Subject: Progressive die sets for our ribbed panel

We press steel panels for equipment cabinets at several plants, and each plant runs the same coil line. We need progressive stamping die sets that turn coil into one finished panel at every stroke, 40 a minute. We expect to order ten sets a year, one at a time.

The panel is 364 x 137 mm, in 0.8 mm DC01 of up to 410 N/mm². It has six 24 mm bosses, 1.5 mm high, four of them with a 6 mm hole. It also has four small dimples, two ribs 2 mm deep, two windows of 32 x 95 mm, and slots of 10 x 220 and 8 x 56 mm. Its corners may be notched by up to 7 x 25 mm. Burrs must stay below 0.1 mm, and features must lie within 0.15 mm of each other. At least three quarters of the coil should end up inside the panel's outline. A set should make 1.5 million panels, with regrinding.

The press is a two-point machine of 1,600 kN, and we want a fifth of that left in hand. Its stroke is 150 mm and its closed height adjusts from 320 to 400 mm. The tool may take up 2,050 x 850 mm. It is clamped with M20 bolts. The bolster's T-slots run front to back, 450 mm apart; the slide's run left to right, 300 mm apart. The feeder's pass height adjusts from 200 to 260 mm above the bolster. The bolster has no scrap opening, so scrap must drop onto our shaker trays, which are 80 mm high. Panels leave at the right, onto a belt. Our crane limits a complete set to 2.5 t.

We are aiming at 100,000 euros a set. A chipped edge must not cost us a large plate.

You are a die toolroom that builds single tools. We understand that your precision machines take hardened work up to 600 x 550 mm, and that one toolmaker fits each die.

## Design

**What the panel and the press ask**

The cut edges add up to about 2,440 mm a stroke. At 0.8 mm and a shear strength of 328 MPa (0.8 x 410) that is 640 kN. With forming and springs, I allow 330, 170, 490 and 180 kN on four stretches of the die. Their sum, 1,170 kN, is an upper bound, because the peaks do not coincide. Other cases are stripping the strip off the punches, feeding a strip with ribs under it, and lifting and turning the upper half.

**Carrying the panel through the die**

1. **Two edge carriers.** A centre carrier would use less width, but the 220 mm slot lies across it. The strip is 390 mm wide and the pitch 145 mm, of which the parting slot takes 8 mm.

2. **Holes first, free edges last.** The order is pilot holes; bosses and long slot; short slot and first boss holes; dimples and remaining boss holes; ribs; windows and edge slots; parting slot; carriers. Boss holes are pierced after forming, so forming cannot stretch them. Two idle stations leave room between the groups.

3. **Pilots from the next station on.** Sixteen 5.94 mm pilots enter holes made by a 5.97 mm punch, so the feeder need only bring the strip close.

4. **A 12 mm strip lift.** This leaves 10 mm under the 2 mm ribs. Thirty-four grooved lifters hold the edges, twenty blocks carry the middle, and sixteen hollow lifters stand under the pilots. Fixed side rails would guide the edges but could not raise the strip.

**Dividing 1.6 m of hardened plate**

5. **Four sections.** A one-piece die plate would be 1,600 mm long, far beyond the 600 mm that the precision machines take. The longest section is 521 x 500 mm. Each is located by two 12 mm dowels, the second in a slot, so it only stops rotation.

6. **Inserts for the edges that wear.** Openings cut directly in the plates would save fitting, but one chip would scrap a plate. Eleven D2 inserts and six pierced buttons carry the cutting edges and rib forms. The price aim and the chipped-edge demand decide this.

7. **Cutting clearance of 0.06 mm a side.** That is 7.5% of the sheet, chosen for a small burr. The land is 3 mm deep, and below it the opening is 1 mm a side larger than the punch.

**Holding the strip and stripping it**

8. **Sprung strippers.** A fixed bridge would strip, but it could not clamp the strip or press the dimples. Each stripper is an 18 mm D2 plate on an 18 mm 42CrMo4 backing and travels 6 mm, with 2 mm in reserve.

9. **Eighty-two bought die springs, 141 N/mm each.** Preloaded by 11.5 mm they give 82 x 141 x 11.5 = 133 kN. At the bottom they are compressed by 17.5 mm, 20% of their length. The third section is the hardest to strip: 24 x 141 x 14.5 = 49 kN as its parting punch leaves, against 416 kN of cutting.

10. **Two cutting stages.** The long slot and parting punches are 1 mm longer than the other cutting punches, more than the sheet's thickness. The load comes as 295 kN and then 345 kN instead of 640 kN at once.

**Keeping the halves in line**

11. **Posts for the halves, pins for the plates.** Four 38 mm posts with ball cages guide the shoes. Sixteen 20 mm pins align each holder, stripper and die plate directly. The front posts stand at x = ±710 mm and the rear ones at ±690 mm, so the halves close only one way round.

12. **Four stop blocks.** They set the closed height at 348.8 mm.

**Letting scrap and panels out**

13. **Eight parallels, 100 mm high.** They stand between the slug openings and leave room for the trays. The worst clear span under heavy cutting is 217 mm. There about 300 kN acts on a 50 mm shoe with 430 mm of width left beside the openings: 300,000 x 217 / 4 / (430 x 50² / 6) = 91 MPa. A 40 mm shoe would see 142 MPa and bend twice as far. Fatigue at the openings' corners is still to be worked out.

14. **A 35° run-out.** Its brow lies short of the free panel's centre of mass, so the panel tips by itself. Two spring plungers push the oily panel off the last stripper.

**How the toolroom makes it**

- Shoes: S235, milled, stress relieved, faced, ground, then bored. Guide bores are cut in one set-up. Mild steel serves the price because hardened plates take the local loads.
- Base and parallels: S235, milled and ground, the parallels as a set to one height.
- Die plates and strippers: D2, milled and drilled soft, hardened, ground and wire eroded. They need grinding stock, start holes, and threads cut before hardening.
- Die and punch backings (O1) and stripper backings (42CrMo4): milled, hardened and ground, with clearance holes.
- Punch holders: 42CrMo4, with punch and pin seats finished in one set-up.
- Profile punches and inserts: D2, milled, hardened and wire eroded. Punches keep one section along their length; inserts have small heels.
- Posts, bushes and inner pins (100Cr6), lifters and pilots (O1), buttons and round punches (D2): turned, hardened and ground; posts, bushes, pins and pilots have lead-in chamfers.
- Block lifters and entry ramps: 42CrMo4, milled and nitrided.
- Entry shelf: S235, laser cut. Entry rails: O1, milled and hardened.
- Entry riser and lifting lugs (S235) and stop blocks (C45): milled. Cage retainers (C45): turned. Lifter and cage springs: coiled from spring wire.
- Bought: die springs, ball cages, inner bushes, plungers, shoulder screws, plugs, dowels, screws and lifting rings.

**Order of assembly**

1. Press bushes, buttons and inserts into the die plates from behind.
2. Press posts and dowels into the lower shoe. Lay on the backings, stand the lifters in them, and lower and screw down the die plates.
3. Fit the entry guide, then lifter springs and plugs from below.
4. Add parallels and base plate, then cage springs, cages and retainers.
5. Press bushes and dowels into the upper shoe. Load punches and pins into the holders, close them with their backings, and screw them to the upper shoe.
6. Load the strippers, close them with their backings, and hang them on the shoulder screws. Add the stop blocks, then the springs and their plugs.
7. Fit lugs and rings, turn the upper half over, and lower it onto the posts. The rings come off before the press is closed.

**Check against the brief**

- One panel a stroke: met by the layout. Forty a minute: to be tested.
- Coil use: met, about 87% against 75%, with corner notches of 6 x 21 mm.
- Burr below 0.1 mm: to be tested.
- Position within 0.15 mm: missed in the worst case. At the panel's ends the carrier cut stands 0.1 mm outside the edge slot on purpose and leaves a small step, so 0.15 - 0.1 = 0.05 mm remains for the strip's register. An offset of 0.2 mm would miss the limit by 0.05 mm through the step alone. Play between strip, pilots, strippers and pins can shift the cuts by 2 x (0.015 + 0.01 + 0.015) = 0.08 mm, 0.03 mm too much. These fits must be tightened before release; then trial panels must show that the remaining 0.05 mm is enough and that the punches shave no slivers off the finished edge.
- Life of 1.5 million: to be tested. If 0.2 mm comes off every 200,000 strokes, 2 mm of land gives eleven runs, or 2.2 million. Shims to make up the punches' regrinds are not in the model yet.
- Press load: met, 345 (heavier cutting stage) + 202 (springs) + 328 (forming, 1,000 mm x 0.8 x 410) = 875 kN against 1,280 kN.
- Closed height: met, 348.8 mm in 320 to 400 mm.
- Floor space: met, 1,845 x 760 mm of 2,050 x 850 mm with entry shelf and lugs, rings removed.
- Clamping: met, with 22 mm slots at both T-slot spacings.
- Pass height: met, 232 mm with the strip lifted, in 200 to 260 mm.
- Scrap trays: met, 100 mm clear for 80 mm.
- Mass: met, about 2.0 t of 2.5 t.
- Hardened work: met, 521 x 500 mm at most, of 600 x 550 mm.
- Chipped edge: met, every lower cutting edge is in an insert or a button.
- Panels out to the belt: to be tested.
- Price: not costed. Machining, fitting and bought parts must be added up before release. Mild steel shoes, catalogue parts and replaceable inserts serve it.

Trade-offs, three of them still open:

- At a 150 mm stroke the bushes leave the ball cages and run on them only for the last 68 mm. The cage maker must confirm this for 40 strokes a minute, or plain bushes must replace them.
- Sixteen lifter springs, two of them under the entry ramps, stand over parallels, so they are changed from above with the die plate or entry guide lifted.
- The third section strips with only 12% of its cutting force; if the strip hangs, it needs more springs.
- The carriers are 5 mm wide beside the edge slots and need watching at full speed. If they buckle, the strip must be wider.

design.py (build123d, millimetres) builds the pieces and their assembly, and ends with product, the parts list, where each made piece names the folder of its shop programs. Its other words: bodies: what moves as one, the first standing still; joins: how the copies of a body hold; joints: a tree, each at 0 in the pose drawn; after: joints that move first; holds_by: the pair that keeps a setting, or hand, or load; loose: taken away before the rest moves; stops: copies that meet at the end of a range; followers: pushed along until they touch; springs: their two ends; order: each copy with the way it comes from, and how far; show: about six seconds of the product at work; part_of: the larger machine; yearly: how many are made in a year; spec: the ratings, loads, sizes and flows of such a product; turn: leaves its place by turning; tolerances: datums, sizes and fits that matter, by piece. Part 1 of 2:

FILE: design.py
"""Stations: 0 pilot holes, 1 bosses and long slot, 2 short slot and holes, 3 dimples and holes, 4 ribs, 5 idle,
6 windows and edge slots, 7 parting slot, 8 idle, 9 carriers cut off, 10 the panel tips down the run-out.
All plates are drawn as they stand in the press, with the strip running along +x."""
from math import atan2, degrees, tan

from build123d import *


# Strip of DC01 and its stations
STRIP_W, STRIP_T, STRIP_PLAY, PITCH = 390, 0.8, 2, 145  # the play takes over-width and camber
LINE = [PITCH * k for k in range(-4, 7)]  # where one panel meets the next
STATION = [x - 68 for x in LINE]
CLEARANCE, LAND, RELIEF, SLUG_ROOM = 0.06, 3, 1, 3  # die openings, a side
POINT_GUIDE, PUNCH_GUIDE = 0.02, 0.04  # stripper to round and profile punches, a side: more than the inner pins let it shift
END_ROOM, STEM_ROOM = 0.02, 0.3  # added to a holder's slip fit at each end of a punch, and round a cut-off punch's stem
SEAT_POSITION, FLANK_PLACE = 0.025, 0.01  # the zone of a jig-ground pin seat, and a wire-cut flank each way
BREAK = 0.3  # on open edges that neither cut nor guide
PLAY, LIFTER_PLAY, SLIP, LIGHT, TIGHT = 0.03, 0.1, 0.02, 0.02, 0.03  # running, slip and press fits, on the diameter
WORK_KN = (330, 170, 490, 180)  # cutting, forming and stripper springs on each section, with strip of 410 N/mm2
LIFT, TRAVEL, PRESS_STROKE = 12, 6, 150  # of the strip, the strippers and the press
RESERVE = 2  # left behind the strippers at the bottom of the stroke

# Plates and their heights: the lower half from the floor, the upper from the stripper's face
SEAMS, SEAM_GAP, PLATE_W, EDGE = (-800, -278, 100, 524, 800), 1, 500, 1
SECTIONS = range(4)
BASE_L, BASE_W, BASE_T = 1650, 760, 25
PARALLEL_W, PARALLEL_H = 50, 100
PARALLEL_X = (-800, -530, -335, -135, 85, 352, 540, 800)
SHOE_L, SHOE_W, SHOE_T = 1700, 660, 50
DIE_BACK_T, DIE_T = 20, 25
STRIPPER_T, STRIPPER_BACK_T, HOLDER_T, PUNCH_BACK_T = 18, 18, 20, 20
SHOE_Z = BASE_T + PARALLEL_H
DIE_BACK_Z = SHOE_Z + SHOE_T
DIE_Z = DIE_BACK_Z + DIE_BACK_T
FACE_Z = DIE_Z + DIE_T
GAP_Z = STRIPPER_T + STRIPPER_BACK_T
HOLDER_Z = GAP_Z + TRAVEL + RESERVE
PUNCH_BACK_Z = HOLDER_Z + HOLDER_T
UPPER_SHOE_Z = PUNCH_BACK_Z + PUNCH_BACK_T
UPPER_H = UPPER_SHOE_Z + SHOE_T
SHUT_HEIGHT = FACE_Z + STRIP_T + UPPER_H - TRAVEL  # the stop blocks then stand on the lower shoe
STOP_L, STOP_W, STOP_H = 44, 32, SHUT_HEIGHT - SHOE_T - DIE_BACK_Z
LAID_X, LAID_Y = 28, -720

# ISO 4762 screws: pitch, head, key, clearance hole, counterbore
THREAD = {4: 0.7, 6: 1, 8: 1.25, 10: 1.5, 12: 1.75, 16: 2, 24: 3}
HEAD = {4: 7, 6: 10, 8: 13, 10: 16, 12: 18}
KEY = {4: 3, 6: 5, 8: 6, 10: 8, 12: 10, 16: 8, 36: 17}
CLEAR = {4: 4.8, 6: 7, 8: 9, 10: 11, 12: 13.5}
SINK = {4: (8, 6), 6: (11, 7), 8: (15, 9), 10: (18, 11), 12: (20, 13)}
DIE_SINK = (SINK[10][0], SINK[10][1] + LAND)  # the heads stay under the face through all regrinds
TAP_DEPTH = 26

# Dowels ISO 8734, m6 in the shoes' H7: a step keeps each from dropping out, with a hole for air and a drift
DOWEL_D, DOWEL_OVER, DOWEL_L, DOWEL_IN, DRIFT_D = 12, 0.012, 60, 24, 8
DOWEL_SLOT = (DOWEL_D + 2, DOWEL_D + PLAY)  # a section's second dowel only keeps it from turning
DOWEL_POCKET = (DOWEL_D + PLAY, DOWEL_L - DOWEL_IN - PUNCH_BACK_T + 0.5)

# Main guides: die post 38, ball cage 38 x 48
POST_D, POST_H, POST_SEAT_D, POST_SEAT, FLANGE_D, FLANGE_H = 38, 150, 40, 48, 50, 8
CAGE_D, CAGE_L, RETAINER_D, RETAINER_T, RETAINER_TAP = 48, 80, 46, 4, 16  # thread depth
CAGE_SPRING_D, CAGE_WIRE, CAGE_SPRING_L = 46, 2.5, POST_H - FLANGE_H - CAGE_L
CAGE_TRAVEL, SPIGOT_D = 40, 40  # the spigot centres the spring and stops the cage
SPIGOT_Z = POST_H - CAGE_L - CAGE_TRAVEL
BUSH_D, BUSH_H, BUSH_SEAT_D, BUSH_SEAT = 62, 42, 58, 38
BUSH_BORE, GUIDE_TIGHT = CAGE_D - 0.01, 0.05  # the bore preloads the balls; post s6 and bush r6 in H7
EAR_R, EAR_BLEND = 44, 20  # the upper shoe's ears

# Round tooling: each is kept in its plate by a collar
COLLAR, COLLAR_H, COLLAR_FLOAT = 3, 5, 0.1  # larger than the body by, high, and below the plate's back by
PIN_D, PIN_SEAT_D, PIN_OUT, PIN_INSET, PIN_Y = 20, 22, 24, 45, 227
INNER_BUSH_D, STRIPPER_BUSH_L, DIE_BUSH_L = 25, 16, DIE_T - LAND
LIFTER_D, LIFTER_NECK, LIFTER_HEAD, GROOVE_H, GROOVE_UNDER, GROOVE_LEAD = 16, 8, 11, 3, 1, 1
LIFTER_POCKET = (18, GROOVE_H - GROOVE_UNDER + LIFTER_HEAD - STRIP_T)
PILOT_LIFTER_D, PILOT_HOLE = 12, (6.4, 10)
SHANK_D, POINT_D, POINT_L, PILOT_OUT, PUNCH_L = 8, 6, 24, 6, 60
BUTTON_D, DIE_HOLE, SLUG_HOLE, SLUG_CONE = 16, POINT_D - PLAY + 2 * CLEARANCE, POINT_D + 2 * RELIEF, 0.35
BOSS_D, DIMPLE_D, EMBOSS_H, EMBOSS_TAPER = 24, 10, 1.5, 2
BUTTON_R, DRAW_R = 1.5, 2  # the edges that the sheet is formed over
BOSS_POCKET, BOSS_SEAT, DIMPLE_POCKET, SPOT_POCKET, KNOCK_D = (30, 5), (27, EMBOSS_H), (16, 5), (12, 5), 6
BLOCK_L, BLOCK_W, BLOCK_RAMP, BLOCK_H = 50, 20, 3, DIE_T + LIFT
SHEDDER_D, SHEDDER_L, SHEDDER_NOSE, SHEDDER_STROKE, SHEDDER_HEX = 8, 22, 3.5, 3, 2.5  # spring plunger M8
SHEDDER_LIP, SHEDDER_Z, SHEDDER_ROOM = 0.15 * SHEDDER_D, 0.5, (9, 6)  # its body lies behind the stripper's face

# Profile punches, and the die inserts, each with a heel at both sides
CORNER, RIB_R, RIB_DEPTH, PUNCH_TAP = 3.5, 3, 2, 14
FORM_L, FIRST_L = PUNCH_BACK_Z - TRAVEL, PUNCH_L + 1  # a punch that ends on the strip; one that cuts ahead of the others
INSERT_WALL, HEEL, HEEL_W = 6, 2, 8

# Springs and what seats them
PLUG_D, PLUG_L, PLUG_TAP = 16, 16, 20
LIFT_SPRING_D, LIFT_WIRE, LIFT_SPRING_L = 13, 1.2, SHOE_T + DIE_BACK_T - PLUG_L - COLLAR_H
CAP_D, CAP_PITCH, CAP_L, CAP_TAP, CAP_Z = 36, 1.5, 20, 24, UPPER_H - 0.5  # these preload the stripper springs one by one
SPRING_HOLE, SPRING_D, SPRING_WIRE, SPRING_FREE, SPRING_L = 32, 30.7, 7, 89, CAP_Z - CAP_L - GAP_Z  # ISO 10243 heavy duty
BOLT_D, BOLT_L = 12, 60  # ISO 7379 shoulder
BOLT_SINK = (20, UPPER_H - GAP_Z - BOLT_L)
HOLDER_SINK = (18, 22)

# Entry guide: the shelf lies level with the die face, and two sprung ramps lead the strip up into the lifters' grooves
RISER_L, ENTRY_W, ENTRY_L, SHELF_T, SHELF_NOTCH = 40, 430, 165, 12, 30
SHELF_Z = FACE_Z - SHELF_T
RISER_H = SHELF_Z - DIE_BACK_Z
RAMP_L, RAMP_W, RAMP_H, RAMP_CREST, RAMP_ANGLE, RAMP_Y = 30, 20, SHELF_T + LIFT, 10, 27, 170
RAMP_FOOT_H = SHELF_Z - DIE_Z + COLLAR_H
RAIL_W, RAIL_H, RAIL_ROOM, RAIL_FLARE, RAIL_SINK = 26, 28, 2, (12, 3), (15, 4)  # room under the lip, and its flare
RAIL_L = ENTRY_L - 5  # the first stripper comes down past the rails' ends
SHELF_SINK = 22.4  # ISO 10642 M10: the heads lie flush under the strip
RISER_X, ENTRY_X, RAIL_Y = SEAMS[0] - RISER_L / 2, SEAMS[0] - ENTRY_L / 2, (ENTRY_W - RAIL_W) / 2
RAIL_DEPTH = (STRIP_W + STRIP_PLAY - ENTRY_W) / 2 + RAIL_W
RAIL_SCREWS = [(x, 2) for x in (-68, 0, 68)]

# Run-out: its brow lies short of the free panel's centre of mass
EXIT_L, EXIT_W, EXIT_ANGLE, SLOPE_R = 20, 380, 35, 6
EXIT_X = SEAMS[-1] - EXIT_L

# Clamping and lifting
SLOT_W, SLOT_DEPTH = 22, 36  # for M20 bolts in DIN 650 T-slots 22
CLAMP_POCKET, CLAMP_LEDGE = (70, 40), 25
EYE_X, EYE_D, EYE_DEPTH, RING_D, RING_DEPTH = 620, 24, 40, 16, 28  # lifting eyes M24 and swivel rings M16
RING_Z, RING_PIVOT, SLING_X = 65, 14, 580  # the rings' axis runs through the upper half's centre of mass
LUG_REACH = RING_Z - SHOE_T / 2
LUG_L, LUG_W, LUG_T, LUG_SCREW_Y = LUG_REACH + 46, 130, 30, 45


def rows(xs, *ys):
    """Places at each x, at each y on both sides of the strip's centre line."""
    return [(x, side * y) for x in xs for y in ys for side in ((-1, 1) if y else (1,))]


def repeat(offsets, places):
    return [(x + u, y + v) for x, y in places for u, v in offsets]


def inset(by):
    """The x of places so far in from both ends of each section."""
    return [x for a, b in zip(SEAMS, SEAMS[1:]) for x in (a + by, b - by)]


def rect(length, width):
    return [(-length / 2, -width / 2), (length / 2, -width / 2), (length / 2, width / 2), (-length / 2, width / 2)]


def flipped(corners):
    return [(x, -y) for x, y in corners[::-1]]


def aimed(corners, start, end):
    """An outline turned to lie along the line between two places."""
    angle = degrees(atan2(end[1] - start[1], end[0] - start[0]))
    return [tuple(Vector(p).rotate(Axis.Z, angle))[:2] for p in corners]


def lengthened(corners):
    """An outline with room at both ends of its longer side."""
    xs, ys = (list(v) for v in zip(*corners))
    longer = max(xs, ys, key=lambda v: max(v) - min(v))
    longer[:] = [v + END_ROOM * ((v == max(longer)) - (v == min(longer))) for v in longer]
    return list(zip(xs, ys))


def frame(corners, wall=INSERT_WALL):
    """The rectangle that leaves a wall round an outline."""
    (x0, x1), (y0, y1) = ((min(v) - wall, max(v) + wall) for v in zip(*corners))
    return [(x0, y0), (x1, y0), (x1, y1), (x0, y1)]


# Hole chart, from the middle of the die
ENDS = list(zip(SEAMS, SEAMS[1:]))
MID = [(a + b) / 2 for a, b in ENDS]
LENGTH = [b - a - SEAM_GAP for a, b in ENDS]
SCREW_INSET, DOWEL_INSET, DOWEL_Y, PILOT_Y, BOSS_Y, BOSS_STEP, RIB_Y = 18, 95, 220, 187, 160, 36, 134
SCREW_Y = PLATE_W / 2 - SCREW_INSET
POST_Y, POST_X = 290, {-1: 710, 1: 690}  # the rear pair stands closer, so the halves close one way round only
POSTS = [(end * x, side * POST_Y) for end in (-1, 1) for side, x in POST_X.items()]
STOPS, STOP_THREADS = rows((-826, 826), (PLATE_W - STOP_W) / 2), rows((-11, 11), 0)
STOP_SCREWS = repeat(STOP_THREADS, STOPS)
PINS = rows(inset(PIN_INSET), PIN_Y)
SCREWS = rows(inset(SCREW_INSET) + MID, SCREW_Y)
SCREWS += rows((-605, -424, -215, 80, 185, 462, 660, 750), 0)
DOWELS = list(zip(inset(DOWEL_INSET), [-DOWEL_Y, DOWEL_Y] * len(SECTIONS)))
DOWEL_HOLES = DOWELS[::2]
DOWEL_SLOTS = [(aimed(rect(*DOWEL_SLOT), first, second), [second]) for first, second in zip(DOWEL_HOLES, DOWELS[1::2])]

# Lifters: grooved ones along the strip's edges, hollow ones under the pilots, blocks under its middle
LIFTER_Y = (STRIP_W + STRIP_PLAY + LIFTER_NECK) / 2
LIFTERS = rows((-785, -755, -555, -485, -412, -345, -262, -170, -120, -22, 27, 125, 315, 415, 498, 560, 605), LIFTER_Y)
PILOTS = rows(LINE[1:9], PILOT_Y)
BLOCKS = (rows([-735], 72) + rows([-650], 0, 145) + rows([-382, 350], 75) + rows([-230], 90) + rows([-80], 105)
          + rows([727], 80) + [(-62, 25), (45, -50), (138, 20), (305, 15), (575, 10)])
RAMPS = rows([RISER_X], RAMP_Y)
LIFT_SPRINGS = LIFTERS + PILOTS + BLOCKS + RAMPS

# Bosses, dimples and holes of the panel: bosses are pierced after forming, and the strippers clear each form at every later station
PANEL_BOSSES = rows((-BOSS_STEP, 0, BOSS_STEP), BOSS_Y)
PANEL_DIMPLES = rows([BOSS_STEP], 0, 120) + [(-47, -40)]
BOSSES, FRESH_BOSSES, LATER_BOSSES = (repeat(PANEL_BOSSES, rows(xs, 0)) for xs in (STATION[1:2], STATION[2:3], STATION[3:]))
DIMPLES, DIMPLE_POCKETS = (repeat(PANEL_DIMPLES, rows(xs, 0)) for xs in (STATION[3:4], STATION[4:]))
PILOT_HOLES, BOSS_HOLES = rows(LINE[:1], PILOT_Y), rows((STATION[2] - BOSS_STEP, STATION[3] + BOSS_STEP), BOSS_Y)
PIERCINGS = PILOT_HOLES + BOSS_HOLES
BOSS_SEATS, BOSS_POCKETS = sorted({*FRESH_BOSSES, *BOSS_HOLES}), [p for p in LATER_BOSSES if p not in BOSS_HOLES]
BOSS_CAVITIES = rows((-BOSS_STEP, 0, BOSS_STEP), 0)

# Threading and running the strip
START_MARKS, MARK_DEPTH, MARK_R = [(rect(3, 44), rows([LINE[0] + 12], 222))], 0.5, 1.2  # a new strip's end, for whole cuts at each hit
SENSOR_SEAT, SENSOR_THREAD = [(STATION[4] + 50, -60)], (8, 1)  # M8x1 under the long slot, for the press's short-feed sensor
SHEDDERS = rows([772], 58)  # these push the oiled panel off the last stripper

# Spot reliefs and small through holes in the strippers
SPOTS = repeat(rows([-62], 100) + rows([-49], 118) + [(-62, 63), (-49, 38), (-62, -12)], rows(STATION[9:], 0))
SPOTS += rows([470], 103) + rows([-572, 595], 165) + [(483, 38), (595, 15), (595, -78), (608, 82), (-563, 0), (-555, -62)]
SPOTS += rows([-322], 120) + rows([-195], 125) + rows([-130], 165) + rows([452], 110) + rows((-345, -52), 0)
SPOTS += [(-408, -40), (452, 50), (452, -20), (585, 38)]
SPARE_POCKETS = rows([-530], LIFTER_Y)
KNOCK_INSET, KNOCK_STEP, KNOCK_Y = 70, 45, 238
# Every plate has four threads for eye bolts DIN 580 and jack screws; those of the backings are staggered
JACK_D, FACE_JACKS, BACK_JACKS = 8, rows(inset(KNOCK_INSET), KNOCK_Y), rows(inset(KNOCK_INSET + KNOCK_STEP), KNOCK_Y)
KNOCK_OUTS = BACK_JACKS + rows(inset(KNOCK_INSET + 2 * KNOCK_STEP)[:-2], KNOCK_Y)
KNOCK_OUTS += (rows([-778], 60, 110) + rows([-538, -430, -175, -87, 85, 290, 410, 550], 84) + rows([-332, 132, 500], 58)
               + rows([-490, -240, -87, 368, 772], 0) + rows([-250, 85, 368, 660, 772], 122) + rows([168], 108) + rows([-400], 182)
               + [p for p in FRESH_BOSSES if p not in BOSS_HOLES])
DIE_SPOTS = (rows((-608, -590), 140) + rows((-428, -190, 182), 85) + rows((460, 600), 95) + rows((-655, 245, 378), 228)
             + rows((-104, -68, 331, 367, 403, 458), BOSS_Y))  # small through holes in the die plates

# Stripper springs and bolts, and the fastenings of the shoes
SPRINGS = rows((-720, -630, -350, -250, -200, -150, 40, 130, 180, 275, 335, 385, 485, 570, 665, 760), 45, 125)
SPRINGS += rows((-540, -490), 45, 110) + rows([-405], 110)  # these clamp the strip round the boss punches
SPRINGS += rows((-250, -130), 175) + rows([-100], 45, 95)  # more of them where the stripper forms the dimples
BOLTS = rows((-750, -570, -320, -250, -150, 70, 125, 310, 500, 555, 770), 85)
BOLTS += rows((-610, -190, -60, 270, 350), 85) + rows([-580], 125)  # the long strippers' middles carry most of the preload
PARALLEL_TOP, PARALLEL_FOOT = rows([0], 268, 305), rows([0], 220)
SHOE_SCREWS, BASE_SCREWS = (repeat(offsets, rows(PARALLEL_X, 0)) for offsets in (PARALLEL_TOP, PARALLEL_FOOT))
RISER_SCREWS = rows([0], 60)
VENTS = rows((-755, -313, -233, 50, 145, 479, 574, 755), PIN_Y)  # from under the inner pins to between the parallels
BASE_SLOTS, BASE_HOLES, BASE_HOLE_D = rows((-675, -225, 225, 675), BASE_W / 2), rows([-215], 130), 22
BASE_EYES = rows((-560, 560), 355)
UPPER_SLOTS = rows((-SHOE_L / 2, SHOE_L / 2), 150)

# Profile punches: corners, places, length, and the size and places of the screws in their backs
PANEL_Y, MISMATCH = 182, 0.1  # the cut-off stays just outside the end that the edge punch has cut
STEM_X, STEM_Y, CUT_OFF_Y = 10, -30, PANEL_Y + MISMATCH + 9
CUT_OFF, CUT_OFF_SEAT = ([(-100, -9), (-x, -9), (-x, y), (x, y), (x, -9), (47, -9), (47, 9), (-100, 9)]
                         for x, y in ((STEM_X, STEM_Y), (STEM_X + STEM_ROOM, STEM_Y - STEM_ROOM)))  # the holder locates the bar alone
PUNCHES = {
    "Boss punch": (rect(112, 44), rows([STATION[1]], BOSS_Y), FORM_L, 6, rows((-35, 35), 0)),
    "Long slot punch": (rect(10, 220), [(STATION[1] + 50, 0)], FIRST_L, 4, rows([0], 0, 32, 64, 96)),
    "Short slot punch": (rect(8, 56), [(STATION[2] - 38, 0)], PUNCH_L, 4, rows([0], 16)),
    "Rib punch": (rect(100, 8), rows([STATION[4]], RIB_Y), FORM_L + RIB_DEPTH, 4, rows((-35, 35), 0)),
    "Window punch": (rect(32, 95), rows([STATION[6]], 70), PUNCH_L, 6, rows([0], 0, 30)),
    "Edge punch": (rect(100, 8), rows([STATION[6]], PANEL_Y + 4), PUNCH_L, 4, rows((-35, 0, 35), 0)),
    "Parting punch": (rect(8, 330), [(LINE[7], 0)], FIRST_L, 4, rows([0], *range(0, 151, 30))),
    "Rear cut-off punch": (CUT_OFF, [(LINE[9], CUT_OFF_Y)], PUNCH_L, 6, rows((-80, 25), 0)),
    "Front cut-off punch": (flipped(CUT_OFF), [(LINE[9], -CUT_OFF_Y)], PUNCH_L, 6, rows((-80, 25), 0)),
}
OPENINGS = [punch[:2] for punch in PUNCHES.values()]
CUT_OFF_SEATS = {"Rear cut-off punch": CUT_OFF_SEAT, "Front cut-off punch": flipped(CUT_OFF_SEAT)}
PUNCH_SEATS = [(lengthened(CUT_OFF_SEATS.get(name, corners)), places) for name, (corners, places, *_) in PUNCHES.items()]
PUNCH_SCREWS = {d: [p for _, places, _, size, screws in PUNCHES.values() if size == d for p in repeat(screws, places)] for d in (4, 6)}
INSERTS = {name.replace("punch", "die"): punch[:2] for name, punch in PUNCHES.items() if name != "Boss punch"}
CUTS = [shape for name, shape in INSERTS.items() if name != "Rib die"]
INSERT_WINDOWS = [(frame(corners), places) for corners, places in INSERTS.values()]
HEELS = [p for (front, _, rear, _), places in INSERT_WINDOWS for p in repeat([(0, front[1] + HEEL), (0, rear[1] - HEEL)], places)]
BLOCK_WINDOWS = [(rect(BLOCK_L, BLOCK_W), BLOCKS)]

# Round holes of the plates: places and sizes
DOWEL_CLEAR, PIN_CLEAR, LIFTER_CLEAR, PILOT_LIFTER_CLEAR = 13, 23, 21, 17
DIE_SEATS = [(BOSSES + BOSS_HOLES, BOSS_D), (DIMPLES, DIMPLE_D), (PILOT_HOLES, BUTTON_D), (PINS, INNER_BUSH_D)]
DIE_BORES = DIE_SEATS + [(LIFTERS, LIFTER_D), (PILOTS, PILOT_LIFTER_D), (DOWEL_HOLES, DOWEL_D + PLAY)]
DIE_COLLARS = DIE_SEATS + [(HEELS, HEEL_W)]
DIE_BACK_HOLES = [(PIERCINGS + SCREWS, CLEAR[10]), (DOWELS, DOWEL_CLEAR), (PILOTS + SENSOR_SEAT, PILOT_LIFTER_CLEAR),
                  (LIFTERS, LIFTER_CLEAR), (PINS, PIN_CLEAR)]
STRIPPER_SEATS = [(PINS, INNER_BUSH_D), (PILOTS, SHANK_D)]
STRIPPER_BORES = STRIPPER_SEATS + [(PIERCINGS, POINT_D - PLAY + 2 * POINT_GUIDE)]
STRIPPER_POCKETS = [(LIFTERS + SPARE_POCKETS, LIFTER_POCKET), (BOSS_POCKETS, BOSS_POCKET), (BOSS_SEATS, BOSS_SEAT),
                    (DIMPLE_POCKETS, DIMPLE_POCKET), (SPOTS, SPOT_POCKET)]
HOLDER_SEATS = [(PINS, PIN_SEAT_D), (PIERCINGS, SHANK_D)]
HOLDER_HOLES = [(SPRINGS, SPRING_HOLE), (BOLTS, CLEAR[12]), (DOWELS, DRIFT_D),
                (BACK_JACKS, CLEAR[JACK_D])]  # long eye bolts lift holder and backing as one
PUNCH_BACK_HOLES = [(SPRINGS, SPRING_HOLE), (BOLTS, CLEAR[12]), (DOWELS, DOWEL_CLEAR), (SCREWS, CLEAR[10]),
                    *((places, CLEAR[d]) for d, places in PUNCH_SCREWS.items())]

# Shallow reliefs in the working faces: corners and places
RELIEF_DEPTH = 4
DIE_RELIEFS = [(rect(106, 12), rows(STATION[5:], RIB_Y)), (rect(110, 8), rows([-508], 182)), (rect(8, 220), [(-165, 0)])]
STRIPPER_RELIEFS = [(rect(30, 100), rows(STATION[:1], 70)), (rect(100, 8), rows([-660], 190)),
                    (rect(100, 10), rows(STATION[2:3], 138)), (rect(8, 105), [(-730, 0)]),
                    (rect(8, 70), rows([-730], 146) + rows([-586], 86)), (rect(8, 220), rows((-307, -162), 0))]
PRY_SLOT = [(rect(10, 16), [(-292, -PLATE_W / 2)])]

# Notches in the base and the upper shoe
NOTCH_R = 8
BASE_NOTCHES = [(rect(SLOT_W, 2 * SLOT_DEPTH), BASE_SLOTS)]
UPPER_NOTCHES = [(rect(2 * SLOT_DEPTH, SLOT_W), UPPER_SLOTS)]
UPPER_CLAMPS = [(rect(*CLAMP_POCKET), rows([0], PLATE_W / 2))]

# Lifting lugs on the upper shoe's ends, with their screws and rings
LUG_THREAD, LUG_HOLES = rows([LUG_REACH / 2], 0), rows([-LUG_REACH / 2], LUG_SCREW_Y)
LUGS = [Plane((x, 0, (SHOE_T - LUG_REACH) / 2), x_dir=(0, 0, -1), z_dir=(x, 0, 0)).location for x in (-SHOE_L / 2, SHOE_L / 2)]
LUG_SCREWS = [lug * Pos(x, y) for lug in LUGS for x, y in LUG_HOLES]
RINGS = [lug * Pos(x, y, LUG_T) for lug in LUGS for x, y in LUG_THREAD]

# Outlines of the entry guide
RAMP_FOOT = rect(RAMP_L - 2 * COLLAR, RAMP_W)
RAMP_NOTCHES = [(ENTRY_L / 2 - x, y + side * (RAMP_W / 2 + 1))
                for _, y in RAMPS for x, side in ((0, -1), (RISER_L, -1), (RISER_L, 1), (0, 1))]
FEEDER_NOTCH = [(x - ENTRY_L / 2, side * (ENTRY_W / 2 - RAIL_W)) for x, side in ((0, 1), (SHELF_NOTCH, 1), (SHELF_NOTCH, -1), (0, -1))]
SHELF = rect(ENTRY_L, ENTRY_W)[:2] + RAMP_NOTCHES + rect(ENTRY_L, ENTRY_W)[2:] + FEEDER_NOTCH
SHELF_SCREWS = repeat(RISER_SCREWS, [(RISER_X - ENTRY_X, 0)])
SHELF_THREADS = [p for x, y in RAIL_SCREWS for p in rows([x], RAIL_Y + y)]
RAIL_LIP_Z = LIFT + RAIL_ROOM
RAIL_FLANK = sorted((side * (RAIL_L / 2 - x), RAIL_LIP_Z + z) for side in (-1, 1) for x, z in ((RAIL_FLARE[0], 0), (0, RAIL_FLARE[1])))
UPRIGHT = (Align.CENTER, Align.CENTER, Align.MIN)


def on(n, places, reach=0):
    """The places on section n, or within reach of it, from that section's middle."""
    return [(x - MID[n], y) for x, y in places if abs(x - MID[n]) < LENGTH[n] / 2 + reach]


def grown(corners, by=0, radius=CORNER):
    """A square-cornered outline made larger all round, as (x, y, radius) at each corner."""
    points, result = [Vector(p) for p in corners], []
    for before, here, after in zip(points[-1:] + points, points, points[1:] + points[:1]):
        a, b = (here - before).normalized(), (after - here).normalized()
        result.append((here.X + by * (a.Y + b.Y), here.Y - by * (a.X + b.X), radius + by * a.cross(b).Z))
    return result


def shapes_on(n, shapes):
    found = [(corners, on(n, places, max(x for x, _ in corners))) for corners, places in shapes]
    return [(corners, places) for corners, places in found if places]


def rounded(outline):
    with BuildSketch(mode=Mode.PRIVATE) as sketch:
        with BuildLine():
            FilletPolyline(*[(x, y) for x, y, _ in outline], radius=[r for _, _, r in outline], close=True)
        make_face()
    return sketch.face()


def pockets(shapes, by, z, depth, radius=CORNER):
    """Cuts the shapes, grown by a margin, from the height z downward."""
    for corners, places in shapes:
        face = rounded(grown(corners, by, radius))
        extrude([Pos(x, y, z) * face for x, y in places], depth, dir=(0, 0, -1), mode=Mode.SUBTRACT)


def holes(places, z, d, depth):
    """Flat-bottomed holes: downward from the height z, or upward from the underside if z is 0."""
    if places:
        with Locations([(x, y, z - depth if z else 0) for x, y in places]):
            Cylinder(d / 2, depth, align=UPRIGHT, mode=Mode.SUBTRACT)


def tapped(mouths, d, depth):
    """Blind threads, drilled three pitches deeper; each mouth's z axis points out of the metal."""
    with Locations(mouths):
        CounterBoreHole((d - THREAD[d]) / 2, d / 2, depth, depth + 3 * THREAD[d])


def cavities(places, z, d):
    """Embossing dies in a face that looks down: the form of a button of diameter d, with room for the sheet."""
    if places:
        rim = d / 2 + STRIP_T * tan(atan2(EMBOSS_H, EMBOSS_TAPER) / 2)
        half = Plane.XZ * rounded([(0, -1, 0), (d, -1, 0), (d, 0, 0), (rim, 0, DRAW_R),
                                   (rim - EMBOSS_TAPER, EMBOSS_H, BUTTON_R + STRIP_T), (0, EMBOSS_H, 0)])
        form = revolve(half, Axis.Z, mode=Mode.PRIVATE)
        for x, y in places:
            add(Pos(x, y, z) * form, mode=Mode.SUBTRACT)


def slope(x, z, angle):
    """Cuts a slope from its brow at x and z; a positive angle falls toward +x."""
    with BuildSketch(mode=Mode.PRIVATE) as section:
        RectangleRounded(EXIT_W, DIE_T, SLOPE_R, align=(Align.CENTER, Align.MIN))
    extrude(Location((x, 0, z), (0, angle, 0)) * (Plane.YZ * section.face()), 2 * EXIT_L, both=True, mode=Mode.SUBTRACT)


def seat(d):
    """Diameter and depth of the counterbore for a collar."""
    return d + COLLAR + 1, COLLAR_H + COLLAR_FLOAT


def slab(length, width, thickness):
    with BuildPart(mode=Mode.PRIVATE) as plate:
        Box(length, width, thickness, align=UPRIGHT)
        chamfer(plate.edges().filter_by(Plane.XY), EDGE)
    return plate.part


def section_blank(n, thickness, jacks):
    with BuildPart(mode=Mode.PRIVATE) as plate:
        add(slab(LENGTH[n], PLATE_W, thickness))
        holes(on(n, jacks), 0, JACK_D, thickness)
    return plate.part


def turned(profile):
    with BuildPart(mode=Mode.PRIVATE) as piece:
        with BuildSketch(Plane.XZ):
            Polygon(*[(d / 2, z) for d, z in profile], align=None)
        revolve(axis=Axis.Z)
    return piece.part


def collar(d, z=0):
    """The end of a profile: a collar that stands on z."""
    return [(d + COLLAR, z + COLLAR_H), (d + COLLAR, z), (0, z)]


def nose(d, z, lead=EDGE, taper=EDGE):
    """The start of a profile: an end face at z with its lead-in."""
    return [(0, z), (d - 2 * taper, z), (d, z - lead)]


# Turned pieces, as (diameter, z) from the working end
GROOVE_Z = BLOCK_H - GROOVE_UNDER
POST = (nose(POST_D, POST_H) + [(POST_D, SPIGOT_Z), (SPIGOT_D, SPIGOT_Z), (SPIGOT_D, FLANGE_H), (FLANGE_D, FLANGE_H)]
        + [(FLANGE_D, 0), (POST_SEAT_D + GUIDE_TIGHT, 0)] + nose(POST_SEAT_D + GUIDE_TIGHT, -POST_SEAT, -3)[::-1])
BUSH = (nose(BUSH_SEAT_D + GUIDE_TIGHT, BUSH_SEAT, 3)[1:] + [(BUSH_SEAT_D + GUIDE_TIGHT, 0), (BUSH_D, 0)]
        + nose(BUSH_D, -BUSH_H, -EDGE)[:0:-1] + [(CAGE_D + 3, -BUSH_H), (BUSH_BORE, 4 - BUSH_H), (BUSH_BORE, BUSH_SEAT)])
RETAINER = nose(RETAINER_D, RETAINER_T) + [(RETAINER_D, 0), (0, 0)]
LIFTER = nose(LIFTER_D - LIFTER_PLAY, GROOVE_Z + GROOVE_H + LIFTER_HEAD) + [(LIFTER_D - LIFTER_PLAY, 0)] + collar(LIFTER_D, -COLLAR_H)
PILOT_LIFTER = nose(PILOT_LIFTER_D - LIFTER_PLAY, BLOCK_H) + [(PILOT_LIFTER_D - LIFTER_PLAY, 0)] + collar(PILOT_LIFTER_D, -COLLAR_H)
PIN = (nose(PIN_D - PLAY, PUNCH_BACK_Z + PIN_OUT, 5) + [(PIN_D - PLAY, HOLDER_T + 1)]
       + [(PIN_SEAT_D + TIGHT, HOLDER_T), (PIN_SEAT_D + TIGHT, COLLAR_H)] + collar(PIN_SEAT_D))
ROUND_PUNCH = [(0, PUNCH_L), (POINT_D - PLAY, PUNCH_L), (POINT_D - PLAY, PUNCH_L - POINT_L),
               (SHANK_D - SLIP, PUNCH_L - POINT_L - 4), (SHANK_D - SLIP, COLLAR_H)] + collar(SHANK_D)
PILOT = (nose(POINT_D - 2 * PLAY, STRIPPER_T + PILOT_OUT, 4, 2)
         + [(POINT_D - 2 * PLAY, STRIPPER_T - 1), (SHANK_D - SLIP, STRIPPER_T - 2), (SHANK_D - SLIP, COLLAR_H)] + collar(SHANK_D))
BOSS_BUTTON, DIMPLE_BUTTON = (nose(d + LIGHT, DIE_T + EMBOSS_H, EMBOSS_H, EMBOSS_TAPER) + [(d + LIGHT, COLLAR_H)] + collar(d)
                              for d in (BOSS_D, DIMPLE_D))
DIE_BUTTON = nose(BUTTON_D + LIGHT, DIE_T, EDGE, 0.2) + [(BUTTON_D + LIGHT, COLLAR_H)] + collar(BUTTON_D)


def make_base_plate():
    with BuildPart() as base:
        Box(BASE_L, BASE_W, BASE_T, align=UPRIGHT)
        pockets(BASE_NOTCHES, 0, BASE_T, BASE_T, NOTCH_R)
        holes(BASE_SCREWS, 0, CLEAR[12], BASE_T)
        holes(BASE_SCREWS, 0, *SINK[12])
        holes(BASE_HOLES, 0, BASE_HOLE_D, BASE_T)  # for the bolster's locating pins
        holes(BASE_EYES, 0, RING_D, BASE_T)  # lifting threads
    return base.part


def make_parallel():
    with BuildPart() as bar:
        add(slab(PARALLEL_W, SHOE_W, PARALLEL_H))
        tapped([Pos(x, y, PARALLEL_H) for x, y in PARALLEL_TOP], 12, TAP_DEPTH)
        tapped([Pos(x, y) * Rot(180, 0, 0) for x, y in PARALLEL_FOOT], 12, TAP_DEPTH)
    return bar.part


def make_lower_shoe():
    with BuildPart() as shoe:
        Box(SHOE_L, SHOE_W, SHOE_T, align=UPRIGHT)
        pockets(CUTS, SLUG_ROOM, SHOE_T, SHOE_T)
        holes(PIERCINGS, 0, POINT_D + 2 * SLUG_ROOM, SHOE_T)
        holes(POSTS, 0, POST_SEAT_D, SHOE_T)
        holes(DOWELS, 0, DRIFT_D, SHOE_T)
        holes(DOWELS, SHOE_T, DOWEL_D, DOWEL_IN)
        holes(LIFT_SPRINGS + VENTS + SENSOR_SEAT, 0, PLUG_D - THREAD[PLUG_D], SHOE_T)
        holes(LIFT_SPRINGS, 0, PLUG_D, PLUG_TAP)
        holes(SHOE_SCREWS, 0, CLEAR[12], SHOE_T)
        holes(SHOE_SCREWS, SHOE_T, *SINK[12])
        tapped([Pos(x, y, SHOE_T) for x, y in SCREWS + repeat(RISER_SCREWS, [(RISER_X, 0)])], 10, TAP_DEPTH)
        eyes = rows((-EYE_X, EYE_X), SHOE_W / 2)  # for DIN 580 eye bolts M24
        tapped([Plane((x, y, SHOE_T / 2), z_dir=(0, y, 0)).location for x, y in eyes], EYE_D, EYE_DEPTH)
    return shoe.part


def make_die_backing(n):
    with BuildPart() as plate:
        add(section_blank(n, DIE_BACK_T, BACK_JACKS))
        pockets(shapes_on(n, CUTS), 2 * RELIEF, DIE_BACK_T, DIE_BACK_T)
        pockets(shapes_on(n, BLOCK_WINDOWS), COLLAR + RELIEF, DIE_BACK_T, DIE_BACK_T)
        for places, d in DIE_BACK_HOLES:
            holes(on(n, places), 0, d, DIE_BACK_T)
    return plate.part


def make_die_plate(n):
    with BuildPart() as plate:
        add(section_blank(n, DIE_T, FACE_JACKS))
        pockets(shapes_on(n, INSERT_WINDOWS + BLOCK_WINDOWS + DOWEL_SLOTS), 0, DIE_T, DIE_T)
        pockets(shapes_on(n, DIE_RELIEFS), 0, DIE_T, RELIEF_DEPTH)
        pockets(shapes_on(n, START_MARKS), 0, DIE_T, MARK_DEPTH, MARK_R)
        for places, d in DIE_BORES + [(SCREWS, CLEAR[10]), (DIE_SPOTS, KNOCK_D), (SENSOR_SEAT, SENSOR_THREAD[0])]:
            holes(on(n, places), 0, d, DIE_T)
        holes(on(n, SCREWS), DIE_T, *DIE_SINK)
        for places, d in DIE_COLLARS:
            holes(on(n, places), 0, *seat(d))
        if n == SECTIONS[-1]:
            slope(EXIT_X - MID[n], DIE_T, EXIT_ANGLE)
    return plate.part


def make_die_insert(name):
    corners = INSERTS[name][0]
    (_, front), _, (_, rear), _ = frame(corners)
    with BuildPart() as die:
        extrude(rounded(grown(frame(corners), LIGHT / 2)), DIE_T)
        with Locations((0, (front + rear) / 2)):
            Box(HEEL_W, rear - front + 2 * HEEL, COLLAR_H, align=UPRIGHT)
        if name == "Rib die":
            with BuildPart(mode=Mode.SUBTRACT) as rib:
                extrude(Pos(0, 0, DIE_T - RIB_DEPTH) * rounded(grown(corners, STRIP_T)), 2 * RIB_R)
                fillet(rib.edges().group_by(Axis.Z)[0], RIB_R + STRIP_T)
            fillet(die.faces().sort_by(Axis.Z)[-1].inner_wires().edges(), DRAW_R)
        else:
            pockets([(corners, [(0, 0)])], CLEARANCE, DIE_T, DIE_T)
            pockets([(corners, [(0, 0)])], RELIEF, DIE_T - LAND, DIE_T - LAND)
    return die.part


def make_stripper(n):
    with BuildPart() as plate:
        add(section_blank(n, STRIPPER_T, FACE_JACKS))
        cavities(on(n, DIMPLES), 0, DIMPLE_D)
        pockets(shapes_on(n, OPENINGS), PUNCH_GUIDE, STRIPPER_T, STRIPPER_T)
        pockets(shapes_on(n, STRIPPER_RELIEFS), 0, RELIEF_DEPTH, RELIEF_DEPTH)
        for places, d in STRIPPER_BORES + [(KNOCK_OUTS, KNOCK_D), (SCREWS, 8), (SHEDDERS, SHEDDER_D)]:
            holes(on(n, places), 0, d, STRIPPER_T)
        for places, d in STRIPPER_SEATS:
            holes(on(n, places), STRIPPER_T, *seat(d))
        for places, (d, depth) in STRIPPER_POCKETS:
            holes(on(n, places, d / 2), 0, d, depth)
    return plate.part


def make_stripper_backing(n):
    with BuildPart() as plate:
        add(section_blank(n, STRIPPER_BACK_T, BACK_JACKS))
        pockets(shapes_on(n, OPENINGS), RELIEF, STRIPPER_BACK_T, STRIPPER_BACK_T)
        holes(on(n, PINS), 0, PIN_CLEAR, STRIPPER_BACK_T)
        holes(on(n, BOLTS), 0, 10, STRIPPER_BACK_T)
        holes(on(n, PIERCINGS + SCREWS), 0, CLEAR[8], STRIPPER_BACK_T)
        holes(on(n, SCREWS), STRIPPER_BACK_T, *SINK[8])
        holes(on(n, SHEDDERS), 0, *SHEDDER_ROOM)
    return plate.part


def make_punch_holder(n):
    with BuildPart() as plate:
        add(section_blank(n, HOLDER_T, FACE_JACKS))
        pockets(shapes_on(n, PUNCH_SEATS), SLIP / 2, HOLDER_T, HOLDER_T)
        for places, d in HOLDER_HOLES + [(SCREWS, 10)]:
            holes(on(n, places), 0, d, HOLDER_T)
        holes(on(n, DOWEL_HOLES), HOLDER_T, *DOWEL_POCKET)
        pockets(shapes_on(n, DOWEL_SLOTS), 0, HOLDER_T, DOWEL_POCKET[1])
        for places, d in HOLDER_SEATS:
            holes(on(n, places), 0, d, HOLDER_T)
            holes(on(n, places), HOLDER_T, *seat(d))
    return plate.part


def make_punch_backing(n):
    with BuildPart() as plate:
        add(section_blank(n, PUNCH_BACK_T, BACK_JACKS))
        pockets(shapes_on(n, PRY_SLOT), 0, RELIEF_DEPTH, RELIEF_DEPTH)
        for places, d in PUNCH_BACK_HOLES:
            holes(on(n, places), 0, d, PUNCH_BACK_T)
        for d, places in PUNCH_SCREWS.items():
            holes(on(n, places), PUNCH_BACK_T, *SINK[d])
    return plate.part


def make_upper_shoe():  # it carries the bushes and the four sections
    with BuildPart() as shoe:
        with BuildSketch() as plan:
            Rectangle(SHOE_L, PLATE_W)
            with Locations([(x, y / 2) for x, y in POSTS]):
                SlotCenterToCenter(POST_Y, 2 * EAR_R, rotation=90)
            fillet([v for v in plan.vertices() if abs(v.Y) < PLATE_W / 2 + 1 and abs(v.X) < SHOE_L / 2], EAR_BLEND)
        extrude(amount=SHOE_T)
        pockets(UPPER_NOTCHES, 0, SHOE_T, SHOE_T, NOTCH_R)
        pockets(UPPER_CLAMPS, 0, SHOE_T - CLAMP_LEDGE, SHOE_T - CLAMP_LEDGE, NOTCH_R)
        for places, d in ((POSTS, BUSH_SEAT_D), (DOWELS, DRIFT_D), (BOLTS, CLEAR[12]), (SCREWS + STOP_SCREWS, CLEAR[10]),
                          (SPRINGS, CAP_D - CAP_PITCH)):
            holes(places, 0, d, SHOE_T)
        holes(DOWELS, 0, DOWEL_D, DOWEL_IN)
        for d, places in PUNCH_SCREWS.items():  # a punch is unscrewed through these, and drawn out through its stripper
            holes(places, 0, SINK[d][0], SHOE_T)
        for places, sink in ((SPRINGS, (CAP_D, CAP_TAP)), (BOLTS, BOLT_SINK), (SCREWS, HOLDER_SINK), (STOP_SCREWS, SINK[10])):
            holes(places, SHOE_T, *sink)
        slings = rows((-SLING_X, SLING_X), PLATE_W / 2)  # for a four-leg sling, which sets the half level on the posts
        tapped([Plane((x, y, SHOE_T / 2), z_dir=(0, y, 0)).location for x, y in slings], RING_D, RING_DEPTH)
        tapped(LUG_SCREWS, 12, TAP_DEPTH)
    return shoe.part


def make_stop_block():
    with BuildPart() as block:
        add(slab(STOP_L, STOP_W, STOP_H))
        tapped([Pos(x, y, STOP_H) for x, y in STOP_THREADS], 10, TAP_DEPTH)
    return block.part


def make_lifting_lug():
    with BuildPart() as lug:
        add(slab(LUG_L, LUG_W, LUG_T))
        holes(LUG_THREAD, 0, RING_D, LUG_T)
        holes(LUG_HOLES, 0, CLEAR[12], LUG_T)
        holes(LUG_HOLES, LUG_T, *SINK[12])
    return lug.part


def make_profile_punch(name):
    """It hangs from its back face at z = 0."""
    corners, _, length, d, screws = PUNCHES[name]
    with BuildPart() as punch:
        extrude(rounded(grown(corners)), length, dir=(0, 0, -1))
        if name == "Rib punch":
            fillet(punch.edges().group_by(Axis.Z)[0], RIB_R)
        if name == "Boss punch":
            cavities(BOSS_CAVITIES, -length, BOSS_D)
        tapped([Pos(x, y) for x, y in screws], d, PUNCH_TAP)
    return punch.part


def make_block_lifter():
    with BuildPart() as block:
        extrude(rounded(grown(rect(BLOCK_L, BLOCK_W), -LIFTER_PLAY / 2)), BLOCK_H)
        chamfer(block.edges().group_by(Axis.Z)[-1], BLOCK_RAMP)
        extrude(rounded(grown(rect(BLOCK_L, BLOCK_W), COLLAR)), -COLLAR_H)
    return block.part


def make_guide_lifter():
    with BuildPart() as lifter:
        add(turned(LIFTER))
        with BuildSketch(Plane.XY.offset(GROOVE_Z)):  # the strip's edge runs in this groove
            Circle(LIFTER_D)
            Circle(LIFTER_NECK / 2, mode=Mode.SUBTRACT)
        extrude(amount=GROOVE_H, mode=Mode.SUBTRACT)
        rings = lifter.edges().filter_by(GeomType.CIRCLE).filter_by_position(Axis.Z, GROOVE_Z - 0.1, GROOVE_Z + GROOVE_H + 0.1)
        chamfer(rings.group_by(SortBy.RADIUS)[-1], GROOVE_LEAD)
    return lifter.part


def make_pilot_lifter():
    with BuildPart() as lifter:
        add(turned(PILOT_LIFTER))
        holes([(0, 0)], BLOCK_H, *PILOT_HOLE)
    return lifter.part


def make_guide_post():
    with BuildPart() as post:
        add(turned(POST))
        tapped([Pos(0, 0, POST_H)], 8, RETAINER_TAP)
    return post.part


def make_cage_retainer():
    with BuildPart() as disc:
        add(turned(RETAINER))
        Hole(CLEAR[8] / 2)
    return disc.part


def make_guide_bush():
    return turned(BUSH)


def make_inner_pin():
    return turned(PIN)


def make_round_punch():
    return turned(ROUND_PUNCH)


def make_pilot():
    return turned(PILOT)


def make_button(profile, pierced=False):
    """Those that stand above the die face have a rounded edge; pierced ones have a land, and room for the slugs below it."""
    top = profile[0][1]
    with BuildPart() as button:
        add(turned(profile))
        if top > DIE_T:
            fillet(button.edges().group_by(Axis.Z)[-1], BUTTON_R)
        if pierced:
            bore = [(0, top), (DIE_HOLE, top), (DIE_HOLE, top - LAND), (SLUG_HOLE, top - LAND - SLUG_CONE), (SLUG_HOLE, 0), (0, 0)]
            add(turned(bore), mode=Mode.SUBTRACT)
    return button.part


def make_entry_riser():
    with BuildPart() as riser:
        add(slab(RISER_L, ENTRY_W, RISER_H))
        holes(RISER_SCREWS, 0, CLEAR[10], RISER_H)
        pockets([(RAMP_FOOT, rows([0], RAMP_Y))], COLLAR + LIFTER_PLAY, RISER_H, RISER_H)
    return riser.part


def make_entry_ramp():
    with BuildPart() as ramp:
        extrude(rounded(grown(rect(RAMP_L, RAMP_W), -LIFTER_PLAY)), RAMP_H)
        slope(RAMP_CREST, RAMP_H, -RAMP_ANGLE)
        extrude(rounded(grown(RAMP_FOOT, COLLAR)), -RAMP_FOOT_H)
    return ramp.part


def make_entry_shelf():
    with BuildPart() as shelf:
        extrude(rounded(grown(SHELF, radius=NOTCH_R)), SHELF_T)
        with Locations([(x, y, SHELF_T) for x, y in SHELF_SCREWS]):
            CounterSinkHole(CLEAR[10] / 2, SHELF_SINK / 2, counter_sink_angle=90)
        holes(SHELF_THREADS, 0, 8, SHELF_T)
    return shelf.part


def make_entry_rail():
    with BuildPart() as rail:
        add(slab(RAIL_L, RAIL_W, RAIL_H))
        with BuildSketch(Plane.XZ.offset(RAIL_W / 2)):  # under the flared lip the strip rises and falls with the lifters
            Polygon((-RAIL_L / 2, 0), (RAIL_L / 2, 0), *RAIL_FLANK[::-1], align=None)
        extrude(amount=-RAIL_DEPTH, mode=Mode.SUBTRACT)
        holes(RAIL_SCREWS, 0, CLEAR[8], RAIL_H)
        holes(RAIL_SCREWS, RAIL_H, *RAIL_SINK)
    return rail.part


def make_spring(d, wire, length):
    return turned([(d - 2 * wire, 0), (d, 0), (d, length), (d - 2 * wire, length)])


def socketed(profile, key, depth):
    """A bought screw with a hexagon socket in the end that its profile starts at."""
    with BuildPart() as screw:
        add(turned(profile))
        with BuildSketch(Plane.XY.offset(profile[0][1])):
            RegularPolygon(key / 2, 6, major_radius=False)
        extrude(amount=-depth, mode=Mode.SUBTRACT)
    return screw.part


def make_screw(d, length):
    return socketed(nose(HEAD[d], d, d / 10, d / 10) + [(HEAD[d], 0), (d, 0), (d, -length), (0, -length)], KEY[d], 0.55 * d)


def make_shelf_screw():
    return socketed([(0, 0), (SHELF_SINK, 0), (10, (10 - SHELF_SINK) / 2), (10, -60), (0, -60)], 6, 4.4)


def make_retainer_screw():
    return socketed([(0, 4.4), (6, 4.4), (12.7, 1.8), (14, 0.7), (14, 0), (8, 0), (8, -16), (0, -16)], 5, 2.6)


def make_plug(d, length):
    return socketed([(0, 0), (d, 0), (d, -length), (0, -length)], KEY[d], 0.3 * d)


def make_inner_bush(length):
    with BuildPart() as bush:
        add(turned(nose(INNER_BUSH_D, length, EDGE, 0.2) + [(INNER_BUSH_D, COLLAR_H)] + collar(INNER_BUSH_D)))
        Hole(PIN_D / 2)
    return bush.part


def make_shedder_body():
    with BuildPart() as body:
        with Locations((0, 0, -SHEDDER_L / 2)):
            Cylinder(SHEDDER_D / 2, SHEDDER_L)
        chamfer(body.edges().filter_by(GeomType.CIRCLE), 0.1 * SHEDDER_D)
        with Locations((0, 0, -SHEDDER_LIP / 2)):
            Cylinder(SHEDDER_NOSE / 2 + 0.05, SHEDDER_LIP, mode=Mode.SUBTRACT)
        with Locations((0, 0, -SHEDDER_LIP - 0.35 * SHEDDER_L)):
            Cylinder(SHEDDER_NOSE / 2 + 0.08 * SHEDDER_D, 0.7 * SHEDDER_L, mode=Mode.SUBTRACT)  # room for the spring
        with BuildSketch(Plane.XY.offset(-SHEDDER_L)):
            RegularPolygon(SHEDDER_HEX / 2, 6, major_radius=False)
        extrude(amount=SHEDDER_HEX, mode=Mode.SUBTRACT)
    return body.part


def make_shedder_pin():
    with BuildPart() as pin:
        with Locations((0, 0, (SHEDDER_STROKE - SHEDDER_LIP) / 2)):
            Cylinder(SHEDDER_NOSE / 2, SHEDDER_STROKE + SHEDDER_LIP)
        fillet(pin.edges().filter_by(GeomType.CIRCLE).sort_by(Axis.Z)[-1], 0.42 * SHEDDER_NOSE)
        with Locations((0, 0, -SHEDDER_LIP - 0.1 * SHEDDER_D - 0.01)):
            Cylinder(SHEDDER_NOSE / 2 + 0.07 * SHEDDER_D, 0.2 * SHEDDER_D + 0.02)  # the collar, stops under the lip
    return pin.part


def make_stripper_bolt():
    shank = [(18, BOLT_L), (BOLT_D, BOLT_L), (BOLT_D, 0), (7.9, 0), (7.9, -3), (10, -3), (10, -16), (0, -16)]
    return socketed(nose(18, BOLT_L + 8) + shank, 6, 4.9)


def make_dowel():
    return turned(nose(DOWEL_D + DOWEL_OVER, DOWEL_L) + nose(DOWEL_D + DOWEL_OVER, 0, -2.5, 0.7)[::-1])


def make_ball_cage():
    ball = (CAGE_D - POST_D) / 2
    with BuildPart() as cage:
        add(make_spring(CAGE_D - 1, ball - 1, CAGE_L))
        with Locations([Location((0, 0, z), (0, 0, 1.5 * z)) for z in range(10, CAGE_L, 12)]):
            with PolarLocations((POST_D + ball) / 2, 10):
                Sphere(ball / 2, rotation=(0, 0, 90))
    return cage.part

def make_ring_bolt():
    with BuildPart() as bolt:
        add(turned([(0, 25), (20, 25), (20, 3), (39, 3), (39, 0), (RING_D, 0), (RING_D, -24), (0, -24)]))
        with BuildSketch(Plane.XY.offset(25)):
            RegularPolygon(12, 6, major_radius=False)
        extrude(amount=10)
    return bolt.part


def make_ring_bail():
    with BuildPart() as bail:
        with BuildLine(Plane.XY.offset(RING_PIVOT)):
            Polyline((49, 29), (0, 29))
            ThreePointArc((49, 29), (78, 0), (49, -29))
            Polyline((49, -29), (0, -29))
        with BuildSketch(Plane.YZ):
            with Locations((29, RING_PIVOT)):
                Circle(7.5)
        sweep()
        with Locations((0, 0, RING_PIVOT)):
            Cylinder(9, 76, rotation=(90, 0, 0))
            Cylinder(19.5, 21.8)
            Hole(10.1)
    return bail.part


def lower(piece, z, places=((0, 0),), over=0):
    """Copies in the lower half."""
    return [Location((x, y, z), (over, 0, 0)) * piece for x, y in places]


def upper(piece, z, places=((0, 0),), over=0):
    return [LAID * copy for copy in lower(piece, z, places, over)]


def at_ends(piece, places, out=0):
    """Copies on the upper shoe's end faces."""
    return [LAID * Pos(0, 0, UPPER_SHOE_Z) * place * Pos(0, 0, out) * piece for place in places]


LAID = Location((LAID_X, LAID_Y, UPPER_H), (0, 180, 0))

if __name__ == "__main__":
    punches = {name: upper(make_profile_punch(name), PUNCH_BACK_Z, places) for name, (_, places, *_) in PUNCHES.items()}
    inserts = {name: lower(make_die_insert(name), DIE_Z, places) for name, (_, places) in INSERTS.items()}
    rail = make_entry_rail()
    assembly = Compound(children=[
        Pos(0, 0, 0) * make_base_plate(),  # Base plate-1
        *lower(make_parallel(), BASE_T, rows(PARALLEL_X, 0)),  # Parallel
        Pos(0, 0, SHOE_Z) * make_lower_shoe(),  # Lower shoe-1
        *lower(make_screw(12, 35), SINK[12][1], BASE_SCREWS, 180),  # Base screw
        *lower(make_screw(12, 60), DIE_BACK_Z - SINK[12][1], SHOE_SCREWS),  # Shoe screw
        Pos(MID[0], 0, DIE_BACK_Z) * make_die_backing(0),  # Die backing 1-1
        Pos(MID[1], 0, DIE_BACK_Z) * make_die_backing(1),  # Die backing 2-1
        Pos(MID[2], 0, DIE_BACK_Z) * make_die_backing(2),  # Die backing 3-1
        Pos(MID[3], 0, DIE_BACK_Z) * make_die_backing(3),  # Die backing 4-1
        Pos(MID[0], 0, DIE_Z) * make_die_plate(0),  # Die plate 1-1
        Pos(MID[1], 0, DIE_Z) * make_die_plate(1),  # Die plate 2-1
        Pos(MID[2], 0, DIE_Z) * make_die_plate(2),  # Die plate 3-1
        Pos(MID[3], 0, DIE_Z) * make_die_plate(3),  # Die plate 4-1
        *lower(make_screw(10, 50), FACE_Z - DIE_SINK[1], SCREWS),  # Die screw
        *lower(make_dowel(), DIE_BACK_Z - DOWEL_IN, DOWELS),  # Die dowel
        *lower(make_inner_bush(DIE_BUSH_L), DIE_Z, PINS),  # Die bush
        *lower(make_button(BOSS_BUTTON), DIE_Z, BOSSES),  # Boss button
        *lower(make_button(DIMPLE_BUTTON), DIE_Z, DIMPLES),  # Dimple button
        *lower(make_button(DIE_BUTTON, pierced=True), DIE_Z, PILOT_HOLES),  # Die button
        *lower(make_button(BOSS_BUTTON, pierced=True), DIE_Z, BOSS_HOLES),  # Boss die button
        *inserts["Long slot die"],  # Long slot die
        *inserts["Short slot die"],  # Short slot die
        *inserts["Rib die"],  # Rib die
        *inserts["Window die"],  # Window die
        *inserts["Edge die"],  # Edge die
        *inserts["Parting die"],  # Parting die
        *inserts["Rear cut-off die"],  # Rear cut-off die
        *inserts["Front cut-off die"],  # Front cut-off die
        *lower(make_guide_lifter(), DIE_Z, LIFTERS),  # Guide lifter
        *lower(make_pilot_lifter(), DIE_Z, PILOTS),  # Pilot lifter
        *lower(make_block_lifter(), DIE_Z, BLOCKS),  # Block lifter
        *lower(make_spring(LIFT_SPRING_D, LIFT_WIRE, LIFT_SPRING_L), SHOE_Z + PLUG_L, LIFT_SPRINGS),  # Lifter spring
